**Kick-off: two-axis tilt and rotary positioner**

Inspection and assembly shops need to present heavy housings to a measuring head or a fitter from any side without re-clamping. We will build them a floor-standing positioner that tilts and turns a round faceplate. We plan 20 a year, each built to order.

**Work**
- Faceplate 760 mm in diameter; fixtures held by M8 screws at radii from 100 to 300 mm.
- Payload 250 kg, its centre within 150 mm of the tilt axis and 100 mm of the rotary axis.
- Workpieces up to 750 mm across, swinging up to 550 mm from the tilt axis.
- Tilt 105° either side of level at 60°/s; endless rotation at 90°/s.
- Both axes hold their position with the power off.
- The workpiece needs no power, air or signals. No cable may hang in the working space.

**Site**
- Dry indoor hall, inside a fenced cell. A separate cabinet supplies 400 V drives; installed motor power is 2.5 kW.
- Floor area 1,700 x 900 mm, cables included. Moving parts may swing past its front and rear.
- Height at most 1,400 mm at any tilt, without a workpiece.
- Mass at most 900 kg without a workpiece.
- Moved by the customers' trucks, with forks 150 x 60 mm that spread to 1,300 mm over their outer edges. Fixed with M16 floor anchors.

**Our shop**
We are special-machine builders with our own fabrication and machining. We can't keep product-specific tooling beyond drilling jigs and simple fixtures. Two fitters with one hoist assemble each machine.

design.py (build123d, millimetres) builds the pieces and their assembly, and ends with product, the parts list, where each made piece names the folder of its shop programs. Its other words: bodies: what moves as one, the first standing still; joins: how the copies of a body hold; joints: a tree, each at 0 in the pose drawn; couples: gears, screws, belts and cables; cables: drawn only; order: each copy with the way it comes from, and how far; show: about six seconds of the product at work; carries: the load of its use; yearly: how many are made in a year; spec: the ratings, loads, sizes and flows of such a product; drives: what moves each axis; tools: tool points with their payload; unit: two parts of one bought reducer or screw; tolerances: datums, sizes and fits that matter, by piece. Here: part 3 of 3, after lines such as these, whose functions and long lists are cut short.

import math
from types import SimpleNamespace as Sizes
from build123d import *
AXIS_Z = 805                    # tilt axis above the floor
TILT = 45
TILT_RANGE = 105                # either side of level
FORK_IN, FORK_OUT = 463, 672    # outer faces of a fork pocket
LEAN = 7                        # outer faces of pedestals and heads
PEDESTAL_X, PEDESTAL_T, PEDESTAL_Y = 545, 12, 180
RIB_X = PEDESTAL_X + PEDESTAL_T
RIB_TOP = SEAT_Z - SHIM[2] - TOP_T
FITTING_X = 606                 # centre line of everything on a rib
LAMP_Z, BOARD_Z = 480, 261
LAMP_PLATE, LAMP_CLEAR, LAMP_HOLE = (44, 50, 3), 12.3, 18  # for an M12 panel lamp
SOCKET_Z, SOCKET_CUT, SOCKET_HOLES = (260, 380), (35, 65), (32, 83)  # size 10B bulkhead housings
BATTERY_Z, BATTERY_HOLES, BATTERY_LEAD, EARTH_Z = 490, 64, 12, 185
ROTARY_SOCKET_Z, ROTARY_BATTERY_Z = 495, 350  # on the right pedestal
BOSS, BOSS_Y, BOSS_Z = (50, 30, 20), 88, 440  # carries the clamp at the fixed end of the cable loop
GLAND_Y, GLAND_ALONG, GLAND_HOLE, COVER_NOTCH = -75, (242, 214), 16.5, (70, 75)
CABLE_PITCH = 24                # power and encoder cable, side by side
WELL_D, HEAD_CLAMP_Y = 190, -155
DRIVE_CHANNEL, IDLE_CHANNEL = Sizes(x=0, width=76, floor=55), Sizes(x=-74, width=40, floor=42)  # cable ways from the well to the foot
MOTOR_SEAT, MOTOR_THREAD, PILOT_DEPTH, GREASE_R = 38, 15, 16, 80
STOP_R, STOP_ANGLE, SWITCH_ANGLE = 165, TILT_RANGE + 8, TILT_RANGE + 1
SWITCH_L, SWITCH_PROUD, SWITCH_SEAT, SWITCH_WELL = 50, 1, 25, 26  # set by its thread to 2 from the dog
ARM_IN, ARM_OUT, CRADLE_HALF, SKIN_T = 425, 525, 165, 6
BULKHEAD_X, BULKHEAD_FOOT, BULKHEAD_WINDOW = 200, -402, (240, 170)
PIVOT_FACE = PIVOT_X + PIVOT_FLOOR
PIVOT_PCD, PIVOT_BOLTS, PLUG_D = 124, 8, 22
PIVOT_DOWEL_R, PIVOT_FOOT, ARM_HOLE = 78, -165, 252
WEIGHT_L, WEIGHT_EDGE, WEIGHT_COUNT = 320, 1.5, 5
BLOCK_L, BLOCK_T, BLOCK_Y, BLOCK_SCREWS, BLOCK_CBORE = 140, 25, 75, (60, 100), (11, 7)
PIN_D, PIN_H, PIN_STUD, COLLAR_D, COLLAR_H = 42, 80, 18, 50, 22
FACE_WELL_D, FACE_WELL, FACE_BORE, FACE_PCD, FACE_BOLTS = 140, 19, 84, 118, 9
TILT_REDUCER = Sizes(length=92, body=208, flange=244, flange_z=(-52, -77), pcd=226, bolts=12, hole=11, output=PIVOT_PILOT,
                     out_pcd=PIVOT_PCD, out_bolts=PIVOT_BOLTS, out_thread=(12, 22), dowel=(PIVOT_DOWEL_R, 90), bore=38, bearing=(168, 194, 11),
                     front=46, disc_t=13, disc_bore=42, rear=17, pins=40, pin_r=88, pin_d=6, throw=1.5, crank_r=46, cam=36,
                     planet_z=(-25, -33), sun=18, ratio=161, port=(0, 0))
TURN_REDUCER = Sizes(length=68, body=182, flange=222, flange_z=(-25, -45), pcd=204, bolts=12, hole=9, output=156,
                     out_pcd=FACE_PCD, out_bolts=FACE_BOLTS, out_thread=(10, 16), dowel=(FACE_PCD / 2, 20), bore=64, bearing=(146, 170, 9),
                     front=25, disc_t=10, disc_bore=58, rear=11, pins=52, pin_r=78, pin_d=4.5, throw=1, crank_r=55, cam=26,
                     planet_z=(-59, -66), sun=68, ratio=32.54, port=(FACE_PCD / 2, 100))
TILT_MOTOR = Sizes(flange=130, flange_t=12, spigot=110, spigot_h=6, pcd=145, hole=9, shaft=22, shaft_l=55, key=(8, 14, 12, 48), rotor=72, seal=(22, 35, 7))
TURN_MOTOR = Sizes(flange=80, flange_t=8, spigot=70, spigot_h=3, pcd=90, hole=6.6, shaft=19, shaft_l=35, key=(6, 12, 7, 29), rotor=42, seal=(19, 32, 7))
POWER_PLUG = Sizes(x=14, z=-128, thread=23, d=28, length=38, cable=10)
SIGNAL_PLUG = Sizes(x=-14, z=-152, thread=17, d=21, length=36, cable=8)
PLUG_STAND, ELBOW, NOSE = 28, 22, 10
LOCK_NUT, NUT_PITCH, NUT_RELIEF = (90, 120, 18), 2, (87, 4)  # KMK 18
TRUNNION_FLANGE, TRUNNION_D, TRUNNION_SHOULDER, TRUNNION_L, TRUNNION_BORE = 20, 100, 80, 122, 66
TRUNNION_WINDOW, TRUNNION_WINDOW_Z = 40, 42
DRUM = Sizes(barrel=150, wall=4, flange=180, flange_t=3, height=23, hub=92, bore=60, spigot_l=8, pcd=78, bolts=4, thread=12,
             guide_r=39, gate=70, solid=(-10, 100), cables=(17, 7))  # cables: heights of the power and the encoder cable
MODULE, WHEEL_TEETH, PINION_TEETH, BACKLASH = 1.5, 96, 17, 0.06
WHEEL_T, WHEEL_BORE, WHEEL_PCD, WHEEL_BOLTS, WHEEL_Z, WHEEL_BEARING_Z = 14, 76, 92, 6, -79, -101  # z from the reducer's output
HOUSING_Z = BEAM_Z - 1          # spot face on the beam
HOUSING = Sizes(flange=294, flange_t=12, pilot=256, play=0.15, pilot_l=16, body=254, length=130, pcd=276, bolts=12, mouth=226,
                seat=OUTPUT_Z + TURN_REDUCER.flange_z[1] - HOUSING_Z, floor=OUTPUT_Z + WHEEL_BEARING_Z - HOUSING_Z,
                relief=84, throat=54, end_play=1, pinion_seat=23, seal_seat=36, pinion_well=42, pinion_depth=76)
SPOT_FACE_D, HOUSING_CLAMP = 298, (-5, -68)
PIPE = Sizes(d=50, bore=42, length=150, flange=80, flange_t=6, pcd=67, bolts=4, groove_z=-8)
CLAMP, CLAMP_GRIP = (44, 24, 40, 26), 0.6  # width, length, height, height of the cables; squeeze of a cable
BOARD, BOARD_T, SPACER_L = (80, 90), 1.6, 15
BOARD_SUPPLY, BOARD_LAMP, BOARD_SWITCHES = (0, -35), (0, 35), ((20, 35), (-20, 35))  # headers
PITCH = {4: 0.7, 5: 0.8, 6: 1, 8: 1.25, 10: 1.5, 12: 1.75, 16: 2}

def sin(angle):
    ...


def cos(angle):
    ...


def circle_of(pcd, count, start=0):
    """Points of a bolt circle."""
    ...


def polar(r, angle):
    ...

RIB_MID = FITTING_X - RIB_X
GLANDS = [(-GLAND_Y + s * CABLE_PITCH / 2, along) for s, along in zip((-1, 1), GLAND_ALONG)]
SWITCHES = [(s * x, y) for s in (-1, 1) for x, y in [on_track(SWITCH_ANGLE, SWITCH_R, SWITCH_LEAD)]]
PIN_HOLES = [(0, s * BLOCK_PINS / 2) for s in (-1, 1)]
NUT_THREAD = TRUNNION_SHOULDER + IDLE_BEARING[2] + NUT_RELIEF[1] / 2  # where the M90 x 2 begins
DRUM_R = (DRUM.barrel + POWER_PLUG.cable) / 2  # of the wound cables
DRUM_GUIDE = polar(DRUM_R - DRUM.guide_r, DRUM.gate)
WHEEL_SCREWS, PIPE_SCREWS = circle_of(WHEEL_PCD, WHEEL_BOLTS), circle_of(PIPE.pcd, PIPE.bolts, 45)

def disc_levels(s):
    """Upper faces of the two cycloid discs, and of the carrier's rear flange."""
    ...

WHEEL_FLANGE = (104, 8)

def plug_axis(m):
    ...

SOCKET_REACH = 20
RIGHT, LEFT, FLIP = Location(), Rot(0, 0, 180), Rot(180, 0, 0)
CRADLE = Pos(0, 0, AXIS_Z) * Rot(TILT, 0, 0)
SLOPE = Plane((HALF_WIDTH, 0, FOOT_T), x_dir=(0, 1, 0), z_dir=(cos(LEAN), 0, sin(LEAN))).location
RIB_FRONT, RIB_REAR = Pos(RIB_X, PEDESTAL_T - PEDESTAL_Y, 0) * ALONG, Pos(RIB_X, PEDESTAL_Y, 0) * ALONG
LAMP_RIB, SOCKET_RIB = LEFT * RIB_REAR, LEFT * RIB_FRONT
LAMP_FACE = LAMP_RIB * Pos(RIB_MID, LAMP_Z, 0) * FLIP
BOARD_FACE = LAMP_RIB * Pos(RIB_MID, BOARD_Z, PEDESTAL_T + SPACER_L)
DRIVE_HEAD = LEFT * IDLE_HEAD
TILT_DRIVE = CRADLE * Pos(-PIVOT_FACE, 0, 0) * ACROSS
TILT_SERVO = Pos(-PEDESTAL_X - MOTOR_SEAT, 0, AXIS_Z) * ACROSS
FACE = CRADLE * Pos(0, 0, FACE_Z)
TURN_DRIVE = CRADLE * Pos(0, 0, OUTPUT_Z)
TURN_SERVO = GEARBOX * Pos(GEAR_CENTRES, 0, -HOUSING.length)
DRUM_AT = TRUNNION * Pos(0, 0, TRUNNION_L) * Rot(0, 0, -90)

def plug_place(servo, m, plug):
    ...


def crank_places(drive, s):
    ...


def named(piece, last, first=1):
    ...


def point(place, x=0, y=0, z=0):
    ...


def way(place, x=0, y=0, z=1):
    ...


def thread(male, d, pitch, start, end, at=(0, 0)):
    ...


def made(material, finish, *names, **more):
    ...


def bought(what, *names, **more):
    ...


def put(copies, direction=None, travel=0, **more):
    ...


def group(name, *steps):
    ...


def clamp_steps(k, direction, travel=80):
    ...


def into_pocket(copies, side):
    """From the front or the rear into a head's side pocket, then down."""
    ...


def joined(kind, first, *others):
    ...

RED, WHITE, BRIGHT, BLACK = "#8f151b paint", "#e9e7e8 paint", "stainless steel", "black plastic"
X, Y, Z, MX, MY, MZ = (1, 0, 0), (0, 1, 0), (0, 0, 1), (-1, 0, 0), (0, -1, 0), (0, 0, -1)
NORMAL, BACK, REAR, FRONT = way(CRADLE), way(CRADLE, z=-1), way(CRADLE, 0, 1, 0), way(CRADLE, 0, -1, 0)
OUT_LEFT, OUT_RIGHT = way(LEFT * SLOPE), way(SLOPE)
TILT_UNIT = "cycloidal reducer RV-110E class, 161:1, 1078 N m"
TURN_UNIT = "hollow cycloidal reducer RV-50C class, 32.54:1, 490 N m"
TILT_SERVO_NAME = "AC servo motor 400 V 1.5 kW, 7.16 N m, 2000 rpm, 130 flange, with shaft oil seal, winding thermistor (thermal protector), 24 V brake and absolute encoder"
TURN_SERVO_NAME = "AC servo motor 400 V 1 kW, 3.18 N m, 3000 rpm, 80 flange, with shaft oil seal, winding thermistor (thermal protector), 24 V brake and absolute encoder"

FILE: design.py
def reducer_pieces(axis, unit, s, grams, more_threads=()):
    output = [thread(False, s.out_thread[0], PITCH[s.out_thread[0]], 0, -s.out_thread[1], p) for p in circle_of(s.out_pcd, s.out_bolts)]
    parts = ("reducer case", "reducer carrier", "cycloid disc", "crankshaft", "main bearing", "reducer seal")
    pieces = {f"{axis} {part}": {"bought": unit, "material": "steel", "finish": "steel", "grams": g} for part, g in zip(parts, grams)}
    pieces[f"{axis} reducer case"]["finish"] = "blackened steel"
    pieces[f"{axis} reducer carrier"]["threads"] = [*output, thread(False, 8, 1, 0, -12, polar(*s.port)), *more_threads]
    pieces[f"{axis} reducer seal"].update(material="rubber NBR", finish="black rubber")
    return pieces


def servo_pieces(axis, name, m, grams):
    nose = lambda plug: [thread(True, plug.thread, 1, plug.z + ELBOW / 2, plug.z + ELBOW / 2 + NOSE - 1, (plug.x, plug_axis(m)))]
    return {**bought(name, f"{axis} motor stator", material="aluminium", finish="black paint", grams=grams[0], threads=nose(POWER_PLUG)),
            **bought(name, f"{axis} motor rotor", material="steel", finish="steel", grams=grams[1], threads=[thread(False, 6, 1, m.shaft_l, m.shaft_l - 18)]),
            **bought(name, f"{axis} motor seal", material="rubber NBR", finish="black rubber", grams=6),
            **bought(name, f"{axis} brake", material="steel", finish="blackened steel", grams=grams[2]),
            **bought(name, f"{axis} encoder", material="aluminium", finish="dark grey paint", grams=grams[3], threads=nose(SIGNAL_PLUG))}


def reducer_copies(axis):
    return [f"{axis} reducer case-1", f"{axis} reducer carrier-1", *named(f"{axis} cycloid disc", 2), *named(f"{axis} crankshaft", 3), *named(f"{axis} main bearing", 2), f"{axis} reducer seal-1"]


def servo_copies(axis):
    return [f"{axis} motor stator-1", f"{axis} motor rotor-1", f"{axis} motor seal-1", f"{axis} brake-1", f"{axis} encoder-1"]


def cycloid_stage(axis, joint, carrier, drive, s):
    """Bodies, hinges and couples inside a reducer: the cranks turn in the carrier, the discs orbit on the cranks."""
    bodies, joints, couples = {}, [], []
    for k, place in enumerate(crank_places(drive, s), 1):
        name = f"{axis.lower()} crank {k}"
        bodies[name] = [f"{axis} crankshaft-{k}"]
        joints.append({"name": name, "type": "hinge", "on": carrier, "moves": name, "at": point(place, z=-s.front), "axis": way(drive)})
        couples.append({"follows": name, "drive": joint, "ratio": -s.pins, "between": [f"{axis} crankshaft-{k}", f"{axis} reducer carrier-1"], "unit": True})
    for k, (side, z) in enumerate(zip((1, -1), disc_levels(s)), 1):
        name, crank = f"{axis.lower()} disc {k}", f"{axis.lower()} crank 1"
        bodies[name] = [f"{axis} cycloid disc-{k}"]
        joints.append({"name": name, "type": "hinge", "on": crank, "moves": name, "at": point(drive, s.crank_r + side * s.throw, 0, z - s.disc_t / 2), "axis": way(drive)})
        couples.append({"follows": name, "drive": joint, "ratio": s.pins, "between": [f"{axis} cycloid disc-{k}", f"{axis} reducer case-1"], "unit": True})
    return Sizes(bodies=bodies, joints=joints, couples=couples)


TILT_STAGE = cycloid_stage("Tilt", "tilt", "cradle", TILT_DRIVE, TILT_REDUCER)
TURN_STAGE = cycloid_stage("Rotary", "rotate", "table", TURN_DRIVE, TURN_REDUCER)


def on_frame(at, direction):
    return ["frame", list(at), list(direction)]


def on_cradle(at, direction):
    return ["cradle", point(CRADLE, *at), way(CRADLE, *direction)]


def from_socket(k, dx=0, dz=0):
    return on_frame((-FITTING_X + dx, PEDESTAL_Y - SOCKET_REACH, SOCKET_Z[k] + dz), MY)


def to_board(dx, dz):
    return on_frame(point(BOARD_FACE, dx, dz, BOARD_T), MY)


def on_drum(x, y, z, direction):
    return ["cradle", point(DRUM_AT, x, y, z), way(DRUM_AT, *direction)]


CABLE_X = PEDESTAL_X + DRIVE_CHANNEL.floor + CLAMP[3]  # where the cables run in the drive head's channel
CLAMP_Z = AXIS_Z + HEAD_CLAMP_Y
BEND = 40                       # of a cable that lies still
# The free loop is at its shortest, half a circle, when the dog has squeezed the rear buffer; it sinks by half of what the drum pays out.
LOOP_Z = BOSS_Z - CLAMP[1] / 2 - 6 - math.radians(STOP_ANGLE + 6 + TILT) * DRUM_R / 2


def tilt_cable(k, plug, loop_x, loop_z):
    """Socket, gland, the spare length in a loop outside, left pedestal, drive head, motor."""
    side, gland = 1 - 2 * k, LEFT * SLOPE * Pos(*GLANDS[k], 0)
    y, across, mouth = GLAND_Y + side * CABLE_PITCH / 2, side * CABLE_PITCH / 2, point(gland, z=27)
    upper, lower = (loop_x + mouth[0]) / (1 + sin(LEAN)), (loop_x - FORK_OUT - 10) / 2  # bend radii of the loop
    return {"d": plug.cable, "finish": "black rubber", "through": [
        from_socket(k, -8, -20), on_frame((-FITTING_X - 4 + 14 * k, y + 75, SOCKET_Z[0] - 2 - 28 * k), MY), on_frame(point(gland, z=-20), OUT_LEFT), on_frame(mouth, OUT_LEFT),
        on_frame((-loop_x, y, mouth[2] - upper * cos(LEAN)), MZ), on_frame((-loop_x, y, loop_z + lower), MZ), on_frame((lower - loop_x, y, loop_z), X),
        on_frame((2 * lower - loop_x, y, loop_z + lower), Z), on_frame((-FORK_OUT + 10, across, SOCKET_Z[0]), (sin(LEAN), 0, cos(LEAN))),
        on_frame((-CABLE_X, across, RIB_TOP - 40), Z), on_frame((-CABLE_X, across, CLAMP_Z + CLAMP[1] / 2 + 8), Z),
        on_frame(point(plug_place(TILT_SERVO, TILT_MOTOR, plug), z=plug.length), MX)]}


def rotary_cable(k, plug):
    """Socket, clamp, hanging loop, drum, hollow trunnion, arm, beam, clamp, motor."""
    side, high = 1 - 2 * k, DRUM.cables[k]
    fixed_x, fixed_y, socket_z = RIB_X + BOSS[2] + CLAMP[3], BOSS_Y + side * CABLE_PITCH / 2, ROTARY_SOCKET_Z + CABLE_PITCH * k
    drum_x, loop_r = PIVOT_FACE + TRUNNION_L + high, (fixed_y + DRUM_R) / 2
    wound = [on_drum(*polar(DRUM_R, a), high, (sin(a), -cos(a), 0)) for a in (270 - STOP_ANGLE, DRUM.gate)]  # this much never unwinds
    guided = [on_drum(DRUM_GUIDE[0] + x, DRUM_GUIDE[1] + y, high, (sin(a), -cos(a), 0)) for a in (-10, -90) for x, y in [polar(DRUM.guide_r, a)]]
    bend, window = BEND - DRUM.cables[0] + high, TRUNNION_WINDOW_Z - TRUNNION_L - 5 * side
    end = plug_place(TURN_SERVO, TURN_MOTOR, plug)
    clamp_x, clamp_y, clamp_z = side * CABLE_PITCH / 2 - HOUSING_CLAMP[1], HOUSING_CLAMP[0], HOUSING_Z - HOUSING.length - CLAMP[3]
    beam_y = -70 - CABLE_PITCH * k
    return {"d": plug.cable, "finish": "black rubber", "through": [
        on_frame((fixed_x, PEDESTAL_Y - SOCKET_REACH, socket_z), MY), on_frame((fixed_x, fixed_y + BEND + CABLE_PITCH * k, socket_z), MY),
        on_frame((fixed_x, fixed_y, ROTARY_SOCKET_Z - BEND), MZ), on_frame((fixed_x, fixed_y, BOSS_Z - CLAMP[1] / 2), MZ),
        on_frame((fixed_x, fixed_y, LOOP_Z), MZ), on_frame((drum_x, fixed_y - loop_r, LOOP_Z - loop_r), MY),
        on_frame((drum_x, -DRUM_R, LOOP_Z), Z), on_frame((drum_x, -DRUM_R, AXIS_Z), Z), *wound, *guided,
        on_drum(DRUM_GUIDE[0] - bend, 0, high - bend, MZ), on_drum(DRUM_GUIDE[0] - bend, 0, window + bend, MZ), on_drum(DRUM_GUIDE[0], 0, window, X),
        on_drum(TRUNNION_D / 2 + 5, 0, window, X), on_cradle((ARM_OUT - 28, -CABLE_PITCH * k, PIVOT_FOOT), MZ), on_cradle((ARM_IN - 10, -CABLE_PITCH * k - 15, -250), MX),
        on_cradle((BULKHEAD_X - 70, beam_y, clamp_z), MX), on_cradle((clamp_x, clamp_y - CLAMP[1] / 2, clamp_z), Y), on_cradle((clamp_x, clamp_y + CLAMP[1] / 2 + 30 * (1 - k), clamp_z), Y),
        ["cradle", point(end, z=plug.length), BACK]]}


def switch_cable(k):
    side = 1 - 2 * k
    return {"d": 4, "finish": "black rubber", "through": [
        on_frame(point(DRIVE_HEAD, *SWITCHES[k], SWITCH_L - SWITCH_PROUD), MX), on_frame(point(DRIVE_HEAD, *SWITCHES[k], 95), MX),
        on_frame((-PEDESTAL_X - 125, side * 100, AXIS_Z - 85), (0, -side * cos(30), -sin(30))),
        on_frame((-CABLE_X - 24, side * 32, CLAMP_Z + 42), (cos(20), 0, -sin(20))),
        on_frame((-CABLE_X, side * 30, CLAMP_Z + 10), MZ), on_frame((-CABLE_X, side * 30, RIB_TOP - 30), MZ), to_board(*BOARD_SWITCHES[k])]}


def lead(d, *through, finish="black rubber"):
    return {"d": d, "finish": finish, "through": list(through)}


INNER_PLATES, RIGHT_RIBS = ["Drive inner plate-1", "Inner plate-1"], ["Pedestal rib-1", "Rotary rib-1"]
REDUCER_PILOT, MOTOR_PILOT = [TILT_REDUCER.body / 2, 0, PILOT_DEPTH * 3 / 4], [TILT_MOTOR.spigot / 2, 0, (PILOT_DEPTH + MOTOR_SEAT) / 2]

product = {
    "name": "Two-axis tilt and rotary positioner",
    "yearly": 20,
    "pieces": {
        **made("mild steel S235", RED, "Foot plate", "Centre foot", "Pocket wall", "Base rib", "Drain pipe", "Skirt", "Deck", "Toe gusset",
               "Pedestal plate", "Lamp rib", "Socket rib", "Rotary rib", "Pedestal rib", "Clamp boss", "Pedestal top"),
        **made("stainless steel 304", BRIGHT, "Head shim"),
        **made("steel DC01", "zinc steel", "Drum cheek"),
        **made("steel DC01", RED, "Gland cover", "Side cover", "Idle cover", "Lamp plate"),
        **made("aluminium 6061-T6", RED, "Drive head", "Idle head"),
        **made("steel DC01", "#dcdce2 paint", "Drive cover"),
        **made("steel DC01", WHITE, "Hatch cover"),
        **made("mild steel S235", WHITE, "Cradle side", "Beam top", "Belly", "Bulkhead", "Inner plate", "Drive inner plate", "Outer plate", "Weight seat", "Stop dog"),
        **made("structural steel S355", WHITE, "Pivot plate"),
        **made("mild steel S235", "zinc steel", "Base weight", "Weight plate", "Clamp weight", "Top block", "Stop block"),
        **made("mild steel S235", "zinc steel", "Pin block", threads=[thread(False, 12, PITCH[12], BLOCK_T, 0, p) for p in PIN_HOLES]),
        **made("stainless steel 303", BRIGHT, "Trim pin", "Collar pin", threads=[thread(True, 12, PITCH[12], -4, -PIN_STUD)]),
        **made("steel C45", "steel", "Trunnion", threads=[thread(True, LOCK_NUT[0], NUT_PITCH, NUT_THREAD, TRUNNION_L)]),
        **made("steel C45", "steel", "Centre pipe"),
        **made("case-hardening steel 16MnCr5", "steel", "Centre wheel", "Pinion"),
        **made("aluminium 6061-T6", "aluminium", "Gear housing"),
        **made("aluminium 6061-T6", "#dfe2e8 aluminium", "Centre cap", "Rim insert"),
        **made("steel C45", "nickel", "Faceplate"),
        **made("TPU", "black rubber", "Buffer"),
        **made("PA12", BLACK, "Clamp body", "Clamp cap", "Cable sleeve", "Cable drum"),
        **made("FR4", "green", "Junction board"),
        **reducer_pieces("Tilt", TILT_UNIT, TILT_REDUCER, (5000, 7000, 1400, 500, 500, 60)),
        **bought(TILT_UNIT, "Tilt input gear", material="steel", finish="steel", grams=300),
        **reducer_pieces("Rotary", TURN_UNIT, TURN_REDUCER, (5200, 5000, 950, 220, 380, 40), [thread(False, 4, PITCH[4], 0, -10, p) for p in PIPE_SCREWS]),
        **bought(TURN_UNIT, "Rotary centre shaft", material="steel", finish="steel", grams=1050,
                 threads=[thread(False, 5, PITCH[5], WHEEL_Z, WHEEL_Z + WHEEL_FLANGE[1], p) for p in WHEEL_SCREWS]),
        **servo_pieces("Tilt", TILT_SERVO_NAME, TILT_MOTOR, (3700, 1900, 1200, 300)),
        **servo_pieces("Rotary", TURN_SERVO_NAME, TURN_MOTOR, (1900, 900, 600, 200)),
        **bought("ball bearing 6018-2RS, 90 x 140 x 24", "Idle bearing inner", "Idle bearing outer", material="steel"),
        **bought("ball bearing 6814, 70 x 90 x 10", "Wheel bearing inner", "Wheel bearing outer", material="steel"),
        **bought("ball bearing 6907-2RS, 35 x 55 x 10", "Pinion bearing inner", "Pinion bearing outer", material="steel"),
        **bought("bearing nut KMK 18 with locking insert, M90 x 2", "Lock nut", material="steel", finish="blackened steel", threads=[thread(False, LOCK_NUT[0], NUT_PITCH, 0, LOCK_NUT[2])]),
        **bought("circlip DIN 471 35 x 1.5", "Pinion circlip", material="spring steel", finish="blackened steel", flexible=True),
        **bought("radial shaft seal DIN 3760 A 50 x 68 x 8", "Oil seal", material="rubber NBR", finish="black rubber", grams=25),
        **bought("radial shaft seal DIN 3760 A 30 x 47 x 7", "Pinion seal", material="rubber NBR", finish="black rubber", grams=12),
        **bought("ORING 205x2", "Tilt reducer O-ring"), **bought("ORING 179x2", "Rotary reducer O-ring"), **bought("ORING 110x2", "Tilt motor O-ring"),
        **bought("ORING 70x2", "Rotary motor O-ring"), **bought("ORING 47x2", "Pipe O-ring"), **bought("ORING 147x1.5", "Cap O-ring"),
        **bought("ISO4762 M16x160", "Tie screw"), **bought("ISO4762 M12x35", "Pivot screw"), **bought("ISO4762 M12x35", "Head screw", finish="zinc steel"),

        **bought("ISO4762 M12x20", "Insert screw", finish="blackened steel"), **bought("ISO4762 M10x45", "Tilt reducer screw"), **bought("ISO4762 M10x25", "Faceplate screw"),
        **bought("ISO4762 M8x35", "Rotary reducer screw", "Stop screw"), **bought("ISO4762 M8x25", "Tilt motor screw", "Housing screw"),
        **bought("ISO4762 M6x50", "Clamp screw"), **bought("ISO4762 M6x45", "Draw screw"), **bought("ISO4762 M6x30", "Block screw", finish="blackened steel"),
        **bought("ISO4762 M6x20", "Rotary motor screw"), **bought("ISO4762 M6x12", "Earth screw"), **bought("ISO4762 M5x20", "Wheel screw"),
        **bought("ISO4762 M4x35", "Drum screw"), **bought("ISO4762 M4x12", "Socket screw", "Pipe screw"),
        **bought("ISO7380 M5x12", "Drive cover screw", "Idle cover screw"), **bought("ISO7380 M5x10", "Side cover screw"), **bought("ISO7380 M5x8", "Hatch screw"),
        **bought("ISO7380 M4x20", "Spacer screw", finish="zinc steel"), **bought("ISO7380 M4x10", "Lamp plate screw", finish="zinc steel"),
        **bought("ISO7380 M4x8", "Board screw", "Blanking screw", finish="zinc steel"),
        **bought("pull dowel ISO 8735 8 m6 x 45", "Head dowel", material="steel", finish="steel"), **bought("ISO2338 8x20", "Dowel"), **bought("GLAND M16", "Gland", finish=BLACK),
        **bought("gland lock nut M16 x 1.5", "Gland nut", material="PA6", finish=BLACK, threads=[thread(False, 16, 1.5, 0, 5)]),
        **bought("screw plug DIN 908 M8 x 1, with sealing ring", "Grease plug", material="steel", finish="zinc steel", threads=[thread(True, 8, 1, 0, -8)]),
        **bought(f"snap-in hole plug {PLUG_D} mm, for {SKIN_T} mm plate", "Hole plug", material="LDPE", finish="#d5d3d4 plastic"),
        **bought("inductive limit switch M12 x 1, shielded for flush mounting, PNP normally closed, 24 V, 4 mm", "Limit switch", material="brass", finish="chrome", grams=30, threads=[thread(True, 12, 1, 0, -SWITCH_SEAT - SWITCH_PROUD)]),
        **bought("panel lamp M12 x 1, LED, 24 V 20 mA", "Lamp", material="brass", finish="chrome", grams=12, threads=[thread(True, 12, 1, 0, -10)]),
        **bought("panel nut M12 x 1", "Lamp nut", material="brass", finish="chrome", threads=[thread(False, 12, 1, 0, 4)]),
        **bought("heavy-duty socket size 10B, 18 pins + earth, 500 V 16 A", "Power socket", material="aluminium", finish="grey paint", grams=190),
        **bought("heavy-duty socket size 10B, 42 pins + earth, 250 V 10 A", "Signal socket", material="aluminium", finish="grey paint", grams=190),
        **bought("heavy-duty modular socket size 10B, 6 pins + earth for 500 V 16 A, 8 pins in a shielded module", "Rotary socket", material="aluminium", finish="grey paint", grams=210),
        **bought("encoder battery box with 3.6 V lithium primary cell, protective diode and resistor", "Battery box", material="ABS", finish=BLACK, grams=60),
        **bought("servo power plug M23, 6 poles, 630 V 20 A", "Power plug", material="zinc", finish="chrome", grams=90, threads=[thread(False, 23, 1, 0, NOSE)]),
        **bought("encoder plug M17, 12 poles", "Encoder plug", material="zinc", finish="chrome", grams=45, threads=[thread(False, 17, 1, 0, NOSE)]),
        **bought("spacer sleeve 6.4 x 10 x 40", "Clamp tube", material="steel", finish="zinc steel"),
        **bought("large washer DIN 9021 6.4", "Clamp washer", material="steel", finish="zinc steel"),
        **bought("hexagon spacer M4 x 15", "Spacer", material="brass", finish="brass", threads=[thread(False, 4, PITCH[4], 0, SPACER_L)]),
        **bought("toothed lock washer DIN 6798 A 6.4", "Toothed washer", material="spring steel", finish="zinc steel"),
        **bought("ring terminal M6, 2.5 mm2", "Earth lug", material="copper", finish="tin"),
    },
    "bodies": {
        "frame": ["Deck-1"],
        "cradle": [*named("Cradle side", 2), "Beam top-1", "Belly-1", *named("Bulkhead", 2), *named("Pivot plate", 2), *INNER_PLATES, *named("Outer plate", 2),
                   *named("Weight seat", 2), "Stop dog-1", "Hatch cover-1", *named("Hatch screw", 6), *named("Pivot screw", 16), *named("Hole plug", 17), *named("Dowel", 3),
                   "Cable drum-1", "Drum cheek-1", *named("Drum screw", DRUM.bolts),
                   "Tilt reducer carrier-1", "Trunnion-1", "Cable sleeve-1", "Idle bearing inner-1", "Lock nut-1", "Clamp body-3", "Clamp cap-3", "Clamp tube-3", "Clamp washer-3", "Clamp screw-3",
                   *named("Base weight", 2), *named("Weight plate", 2 * WEIGHT_COUNT), *named("Clamp weight", 2), *named("Tie screw", 4), *named("Top block", 2),
                   *named("Pin block", 2), *named("Block screw", 16), *named("Trim pin", 2), *named("Collar pin", 2),
                   "Gear housing-1", *named("Housing screw", HOUSING.bolts), "Oil seal-1", "Pinion seal-1", *named("Grease plug", 3, 2), "Rotary reducer case-1", *named("Rotary main bearing", 2),
                   "Rotary reducer seal-1", "Rotary reducer O-ring-1", *named("Rotary reducer screw", TURN_REDUCER.bolts), "Wheel bearing outer-1", "Pinion bearing outer-1",
                   "Rotary motor stator-1", "Rotary motor seal-1", "Rotary brake-1", "Rotary encoder-1", "Rotary motor O-ring-1", *named("Rotary motor screw", 4), "Power plug-2", "Encoder plug-2"],
        "table": ["Faceplate-1", "Rotary reducer carrier-1", *named("Faceplate screw", FACE_BOLTS), "Dowel-4", "Centre cap-1", "Cap O-ring-1", *named("Rim insert", 2),
                  *named("Insert screw", 2), "Centre pipe-1", "Pipe O-ring-1", *named("Pipe screw", PIPE.bolts), "Grease plug-4"],
        "tilt rotor": ["Tilt motor rotor-1", "Tilt input gear-1", "Draw screw-1"],
        "centre gear": ["Rotary centre shaft-1", "Centre wheel-1", *named("Wheel screw", WHEEL_BOLTS), "Wheel bearing inner-1"],
        "rotary rotor": ["Rotary motor rotor-1", "Pinion-1", "Draw screw-2", "Pinion bearing inner-1", "Pinion circlip-1"],
        **TILT_STAGE.bodies, **TURN_STAGE.bodies,
    },
    # All welds are MAG fillet or corner welds. Both weldments are stress relieved at 600 C, and their seats are then machined from one datum; the programs hold each plate alone
    # Dowels, the shaft seals and the reducer's centre shaft have their oversize as sold, and are drawn at nominal size
    "joins": [
        *joined("weld", "Foot plate-1", *named("Pocket wall", 2), *named("Skirt", 2), *named("Toe gusset", 2), "Lamp rib-1", "Socket rib-1"),
        *joined("weld", "Foot plate-2", *named("Pocket wall", 4, 3), *named("Skirt", 2), *named("Toe gusset", 4, 3), *RIGHT_RIBS),
        *joined("weld", "Centre foot-1", "Drain pipe-1", *named("Skirt", 2)),
        *[j for skirt in named("Skirt", 2) for j in joined("weld", skirt, *named("Base rib", 2), *named("Pocket wall", 3, 2))],
        *joined("weld", "Pocket wall-1", *named("Toe gusset", 2), "Lamp rib-1", "Socket rib-1"),
        *joined("weld", "Pocket wall-4", *named("Toe gusset", 4, 3), *RIGHT_RIBS),
        *joined("weld", "Deck-1", *named("Pocket wall", 4), *named("Skirt", 2), *named("Base rib", 2), "Drain pipe-1", *named("Pedestal plate", 2), "Lamp rib-1", "Socket rib-1", *RIGHT_RIBS),
        *joined("weld", "Pedestal plate-1", "Lamp rib-1", "Socket rib-1", "Pedestal top-1"), *joined("weld", "Pedestal top-1", "Lamp rib-1", "Socket rib-1"),
        *joined("weld", "Pedestal plate-2", *RIGHT_RIBS, "Pedestal top-2", "Clamp boss-1"), *joined("weld", "Pedestal top-2", *RIGHT_RIBS),
        *[j for side in named("Cradle side", 2) for j in joined("weld", side, "Beam top-1", "Belly-1", *named("Bulkhead", 2), *named("Pivot plate", 2),
                                                                *INNER_PLATES, *named("Outer plate", 2), *named("Weight seat", 2))],
        *joined("weld", "Beam top-1", *named("Bulkhead", 2), *named("Pivot plate", 2), *INNER_PLATES),
        *[j for k in (1, 2) for j in joined("weld", f"Weight seat-{k}", INNER_PLATES[k - 1], f"Outer plate-{k}")],
        ["Stop dog-1", "Weight seat-1", "weld"],
        *joined("press", "Pedestal top-1", *named("Head dowel", 2)), *joined("press", "Pedestal top-2", *named("Head dowel", 4, 3)),
        *joined("press", "Drive head-1", *named("Head dowel", 2)), *joined("press", "Idle head-1", *named("Head dowel", 4, 3)),
        ["Dowel-1", "Tilt reducer carrier-1", "press"], ["Dowel-2", "Trunnion-1", "press"], ["Dowel-3", "Beam top-1", "press"], ["Dowel-4", "Rotary reducer carrier-1", "press"],
        *joined("snap", "Drive inner plate-1", *named("Hole plug", 8), "Hole plug-17"), *joined("snap", "Inner plate-1", *named("Hole plug", 16, 9)),
        ["Idle bearing inner-1", "Trunnion-1", "press"], ["Wheel bearing inner-1", "Rotary centre shaft-1", "press"], ["Pinion bearing inner-1", "Pinion-1", "press"],
        ["Oil seal-1", "Gear housing-1", "press"], ["Pinion seal-1", "Gear housing-1", "press"],
        ["Cap O-ring-1", "Faceplate-1", "press"], ["Cap O-ring-1", "Centre cap-1", "press"],  # the ring lies in the cap's groove and grips by its squeeze
        ["Buffer-1", "Stop block-1", "glue"], ["Buffer-2", "Stop block-2", "glue"], ["Cable sleeve-1", "Trunnion-1", "glue"],
    ],
    "joints": [
        {"name": "tilt", "type": "hinge", "on": "frame", "moves": "cradle", "at": [0, 0, AXIS_Z], "axis": X, "range": [-TILT_RANGE - TILT, TILT_RANGE - TILT]},  # then switches, then buffers
        {"name": "rotate", "type": "hinge", "on": "cradle", "moves": "table", "at": point(TURN_DRIVE), "axis": NORMAL},
        {"name": "tilt motor", "type": "hinge", "on": "frame", "moves": "tilt rotor", "at": point(TILT_SERVO), "axis": X},
        {"name": "centre gear", "type": "hinge", "on": "cradle", "moves": "centre gear", "at": point(TURN_DRIVE, z=WHEEL_BEARING_Z), "axis": NORMAL},
        {"name": "rotary motor", "type": "hinge", "on": "cradle", "moves": "rotary rotor", "at": point(TURN_SERVO), "axis": NORMAL},
        *TILT_STAGE.joints, *TURN_STAGE.joints,
    ],
    "couples": [
        {"follows": "tilt motor", "drive": "tilt", "ratio": TILT_REDUCER.ratio, "between": ["Tilt input gear-1", "Tilt reducer carrier-1"], "unit": True},
        {"follows": "centre gear", "drive": "rotate", "ratio": TURN_REDUCER.ratio, "between": ["Rotary centre shaft-1", "Rotary reducer carrier-1"], "unit": True},
        {"follows": "rotary motor", "drive": "centre gear", "ratio": -WHEEL_TEETH / PINION_TEETH, "between": ["Pinion-1", "Centre wheel-1"]},
        *TILT_STAGE.couples, *TURN_STAGE.couples,
    ],
    # At 80% efficiency: tilt 7.16 N m x 161, up to 74 deg/s; rotation 3.18 N m x 183.8, up to 98 deg/s. The reducers limit the peaks.
    "drives": [
        {"joint": "tilt", "by": ["Tilt motor stator-1", "Tilt motor rotor-1"], "rated": 920, "peak": 2690, "speed": 60, "brake": True},
        {"joint": "rotate", "by": ["Rotary motor stator-1", "Rotary motor rotor-1"], "rated": 465, "peak": 1225, "speed": 90, "brake": True},
    ],
    # The payload's centre may lie 150 from the tilt axis (370 N m) and 100 from the rotary axis (245 N m); here it lies on the face's middle
    "tools": [{"on": "Faceplate-1", "at": point(FACE), "payload_kg": 250}],
    "carries": [{"on": ["Faceplate-1"], "newtons": 2450}],
    # The control cabinet, with its two servo drives, 24 V supply, stop button, safety relay and reset button, is left out; the tilt axis plugs in on the left pedestal, the rotary axis on the right.
    # The cabinet fuses the mains, and each drive trips on its motor's current and on the winding temperature that the encoder reports.
    # Cradle and pedestals pass at 20 mm, so the machine works inside a fence. Stop button and door switch, on two channels, ramp both axes down,
    # take the torque off both drives and let both brakes close. Shutting the door frees nothing: the safety relay waits for the reset button outside the fence.
    #   400 V servo drive 1, 4.7 A (14 A peak), and 24 V brake output 1, 0.9 A: power socket -> 4 x 1 + 2 x 0.5 mm2, shielded -> tilt motor and brake
    #   400 V servo drive 2, 2.9 A (9 A peak), and 24 V brake output 2, 0.4 A: rotary socket -> 4 x 1 + 2 x 0.5 mm2, shielded -> rotary motor and brake
    #   5 V encoder inputs of both drives, 0.1 A each: signal socket -> 3 shielded pairs -> tilt encoder; rotary socket -> the same -> rotary encoder
    #   3.6 V, 0.1 mA from each battery box: lead -> signal or rotary socket -> third pair of that encoder's cable
    #   24 V control supply, 0.1 A: signal socket -> junction board (0.5 A fuse) -> both limit switches and the lamp; the switches' outputs return to drive 1's limit inputs
    #   Protective earth: power socket -> lug on the frame; each motor, and with it the cradle, by its earth core. No circuit and no welding current reaches the faceplate.
    # The rotary axis's cables are chain cables for 7.5 diameters. They don't twist: between the clamp and the drum they roll in a free loop at 8 diameters or more, which
    # gives and takes 147 either way from level. They are one finished harness with the socket's insert, fed in plugs first: every opening on the way is 35 wide or more.
    # The tilt axis's cables never move; their crimped contacts pass the glands, and then click into the sockets' inserts.
    "cables": [
        tilt_cable(0, POWER_PLUG, 768, 52), tilt_cable(1, SIGNAL_PLUG, 760, 64), rotary_cable(0, POWER_PLUG), rotary_cable(1, SIGNAL_PLUG),
        switch_cable(0), switch_cable(1),
        lead(6, from_socket(1, 8, 5), to_board(*BOARD_SUPPLY)),
        lead(3, on_frame(point(LAMP_FACE, z=LAMP_PLATE[2] - 30), Y), on_frame((-FITTING_X + 15, -PEDESTAL_Y + 90, (LAMP_Z + BOARD_Z) / 2), MZ), to_board(*BOARD_LAMP)),
        lead(3, on_frame(point(SOCKET_RIB, RIB_MID, BATTERY_Z, PEDESTAL_T), MY), on_frame((-FITTING_X, PEDESTAL_Y - 25, BATTERY_Z), MY),
             on_frame((-FITTING_X + 8, PEDESTAL_Y - 60, BATTERY_Z - 42), MZ), on_frame(from_socket(1, 8, 26)[1], Y)),
        lead(3, on_frame(point(RIB_REAR, RIB_MID, ROTARY_BATTERY_Z, 0), MY), on_frame((FITTING_X, PEDESTAL_Y - 18, ROTARY_BATTERY_Z), MY),
             on_frame((FITTING_X + 8, PEDESTAL_Y - 45, ROTARY_BATTERY_Z + 30), Z), on_frame((FITTING_X + 8, PEDESTAL_Y - 45, ROTARY_SOCKET_Z - 48), Z),
             on_frame((FITTING_X + 8, PEDESTAL_Y - SOCKET_REACH, ROTARY_SOCKET_Z - 22), Y)),
        lead(4, from_socket(0, 8, -26), on_frame((-FITTING_X + 4, PEDESTAL_Y - 37, SOCKET_Z[0] - 43), MZ), on_frame(point(SOCKET_RIB, RIB_MID, EARTH_Z + 15, -5), Y), finish="green rubber"),
    ],
    # Screws in the drives and on the cradle are class 12.9; they and the trim weights go in with thread locker, the draw screws with sealant under the head.
    # The pivot screws take 128 N m on dry faces: 8 x 55 kN hold 4100 N m by friction, 1.5 times the peak torque.
    # The base is levelled on packers before it is anchored. The cradle hangs in the hoist, with the drive head braked on it, until the idle head is screwed down.
    # Each head is shimmed, tightened with a hexagon insert on a torque wrench, and dowelled last; with its dowels pulled it slides off alone.
    "order": [
        put([*named("Foot plate", 2), "Centre foot-1"]), put(named("Pocket wall", 4), Z, 140), put([*named("Base rib", 2), "Drain pipe-1"], Z, 140),
        put(named("Skirt", 2), Z, 140), put("Deck-1", Z, 30), put(named("Toe gusset", 4), Z, 150), put(named("Pedestal plate", 2), Z, 30),
        put(["Lamp rib-1", "Socket rib-1"], MX, 200), put("Clamp boss-1", X, 30), put(RIGHT_RIBS, X, 200), put(named("Pedestal top", 2), Z, 40),
        put(["Power socket-1", "Signal socket-1", "Rotary socket-1", *named("Battery box", 2)], Y, 40), put(named("Socket screw", 16), Y, 40),
        put("Earth lug-1", MY, 20), put("Toothed washer-1", MY, 20), put("Earth screw-1", MY, 20),
        group("lamp", put("Lamp plate-1"), put("Lamp-1", MY, 40), put("Lamp nut-1", Y, 40)), put("@lamp", MY, 40), put(named("Lamp plate screw", 4), MY, 20),
        group("board", put("Junction board-1"), put(named("Spacer", 4), MY, 20), put(named("Board screw", 4), Y, 20)),
        put("@board", path=[[0, 60, 0], [-250, 0, 0]]), put(named("Spacer screw", 4), MY, 30),

        group("rotary motor", put(servo_copies("Rotary")), put("Rotary motor O-ring-1", NORMAL, 50), put("Pinion-1", NORMAL, 40), put("Draw screw-2", NORMAL, 50),
              put(["Pinion bearing inner-1", "Pinion bearing outer-1"], NORMAL, 70), put("Pinion circlip-1", NORMAL, 60)),
        group("rotary reducer", put([*reducer_copies("Rotary"), "Rotary centre shaft-1"]), put("Rotary reducer O-ring-1", BACK, 70), put("Centre wheel-1", BACK, 40),
              put(named("Wheel screw", WHEEL_BOLTS), BACK, 40), put(["Wheel bearing inner-1", "Wheel bearing outer-1"], BACK, 20), put("Dowel-4", NORMAL, 20), put("Grease plug-4", NORMAL, 20)),
        group("centre pipe", put("Centre pipe-1"), put("Pipe O-ring-1", BACK, 150)),
        group("rotary drive", put("Gear housing-1"), put(["Oil seal-1", "Pinion seal-1"], BACK, 50), put("@rotary reducer", NORMAL, 120), put(named("Rotary reducer screw", TURN_REDUCER.bolts), NORMAL, 70),
              put("@centre pipe", NORMAL, 170), put(named("Pipe screw", PIPE.bolts), NORMAL, 20), put("Grease plug-3", BACK, 20)),
        group("drive head", put("Drive head-1"), put(named("Stop block", 2), X, 20), put(named("Stop screw", 4), X, 50), put(named("Buffer", 2), X, 20),
              group("tilt reducer", put(reducer_copies("Tilt")), put("Tilt reducer O-ring-1", MX, 20), put(["Dowel-1", "Grease plug-2"], X, 20)),
              put("@tilt reducer", X, 30), put(named("Tilt reducer screw", TILT_REDUCER.bolts), X, 80), put("Grease plug-1", MX, 70),
              put(named("Limit switch", 2), MX, 90), put(named("Blanking screw", 4), MY, 15), *clamp_steps(1, MX)),
        group("trunnion", put("Trunnion-1"), put("Cable sleeve-1", BACK, 30), put("Dowel-2", MX, 20), put(["Idle bearing inner-1", "Idle bearing outer-1"], X, 40), put("Lock nut-1", X, 20)),
        group("cap", put("Centre cap-1"), put("Cap O-ring-1", BACK, 10)),
        group("tilt motor", put(servo_copies("Tilt")), put("Tilt motor O-ring-1", X, 70), put("Tilt input gear-1", X, 60), put("Draw screw-1", X, 50)),
        group("cradle", put("Beam top-1"), put(named("Bulkhead", 2), BACK, 20), put(named("Pivot plate", 2), NORMAL, 260), put("Cradle side-1", FRONT, 20), put("Cradle side-2", REAR, 20),
              put(INNER_PLATES, NORMAL, 250), put("Belly-1", BACK, 160), put(named("Outer plate", 2), NORMAL, 420), put(named("Weight seat", 2), NORMAL, 20), put("Stop dog-1", MX, 80),
              put("Dowel-3", NORMAL, 20), put("@rotary drive", NORMAL, 150), put(named("Housing screw", HOUSING.bolts), NORMAL, 40),
              put("@rotary motor", BACK, 270), put(named("Rotary motor screw", 4), BACK, 210),
              *[put(plug, path=[way(CRADLE, z=12), way(CRADLE, 0, -aside, 0), way(CRADLE, z=-150)]) for plug, aside in (("Power plug-2", 100), ("Encoder plug-2", 70))],
              *clamp_steps(3, BACK, 240), put("@trunnion", X, 70), put(named("Pivot screw", 16, 9), MX, 70),
              put("@drive head", MX, 80), put(named("Pivot screw", 8), X, 70), put([*named("Hole plug", 8), "Hole plug-17"], X, 15), put(named("Hole plug", 16, 9), MX, 15),
              put("@tilt motor", MX, 170), put(named("Tilt motor screw", 4), MX, 200), put(["Power plug-1", "Encoder plug-1"], X, 12),
              put("Hatch cover-1", BACK, 20), put(named("Hatch screw", 6), BACK, 20)),
        put(named("Head shim", 4), Z, 10), put("@cradle", Z, 400), into_pocket(named("Head screw", 2), 1), into_pocket(named("Head screw", 4, 3), -1),
        put("Idle head-1", X, 60), into_pocket(named("Head screw", 6, 5), -1), into_pocket(named("Head screw", 8, 7), 1),
        into_pocket(named("Head dowel", 3, 2), -1), into_pocket(["Head dowel-1", "Head dowel-4"], 1),
        put("Cable drum-1", X, 60), put("Drum cheek-1", X, 40), put(named("Drum screw", DRUM.bolts), X, 60), *clamp_steps(2, X, 120),
        put("Faceplate-1", NORMAL, 40), put(named("Faceplate screw", FACE_BOLTS), NORMAL, 60), put("@cap", NORMAL, 20),
        put(named("Rim insert", 2), NORMAL, 30), put(named("Insert screw", 2), NORMAL, 40),
        put(named("Base weight", 2), NORMAL, 20), *[put(named("Weight plate", 2 * k + 2, 2 * k + 1), NORMAL, 20) for k in range(WEIGHT_COUNT)],
        put(named("Clamp weight", 2), NORMAL, 20), put(named("Tie screw", 4), NORMAL, 190), put([*named("Top block", 2), *named("Pin block", 2)], NORMAL, 20),
        put(named("Block screw", 16), NORMAL, 45), put([*named("Trim pin", 2), *named("Collar pin", 2)], NORMAL, 25),
        group("gland cover", put("Gland cover-1"), put(named("Gland", 2), OUT_LEFT, 20), put(named("Gland nut", 2), way(LEFT * SLOPE, z=-1), 20)),
        put(["@gland cover"], OUT_LEFT, 30), put(named("Side cover screw", 6), OUT_LEFT, 20), put("Drive cover-1", MX, 160), put(named("Drive cover screw", 4), OUT_LEFT, 170),
        put(["Side cover-1", "Idle cover-1"], OUT_RIGHT, 20), put([*named("Side cover screw", 12, 7), *named("Idle cover screw", 4)], OUT_RIGHT, 20),
    ],
    "show": [
        {"move": {"tilt": -TILT}, "seconds": 1},
        {"move": {"rotate": 90}, "seconds": 1},
        {"move": {"tilt": -TILT - 75, "rotate": 200}, "seconds": 1.5},
        {"move": {"tilt": 90 - TILT, "rotate": 300}, "seconds": 3},
        {"move": {"tilt": 0, "rotate": 360}, "seconds": 1},
    ],
    # The two pilots of the drive head centre the input gear between the reducer's three spur gears.
    "tolerances": {"Drive head": {"general": "ISO 2768-mK", "datums": [[0, TILT_REDUCER.pcd / 2, 0], REDUCER_PILOT],
                                  "features": [{"at": REDUCER_PILOT, "size": "H7"}, {"at": MOTOR_PILOT, "size": "H7", "position": 0.04}]}},
    "spec": {"grams": 750000, "volts": 400, "watts": 2500, "loads": [{"on": "Faceplate-1", "newtons": 2450, "way": MZ, "at": point(FACE)}]},
}
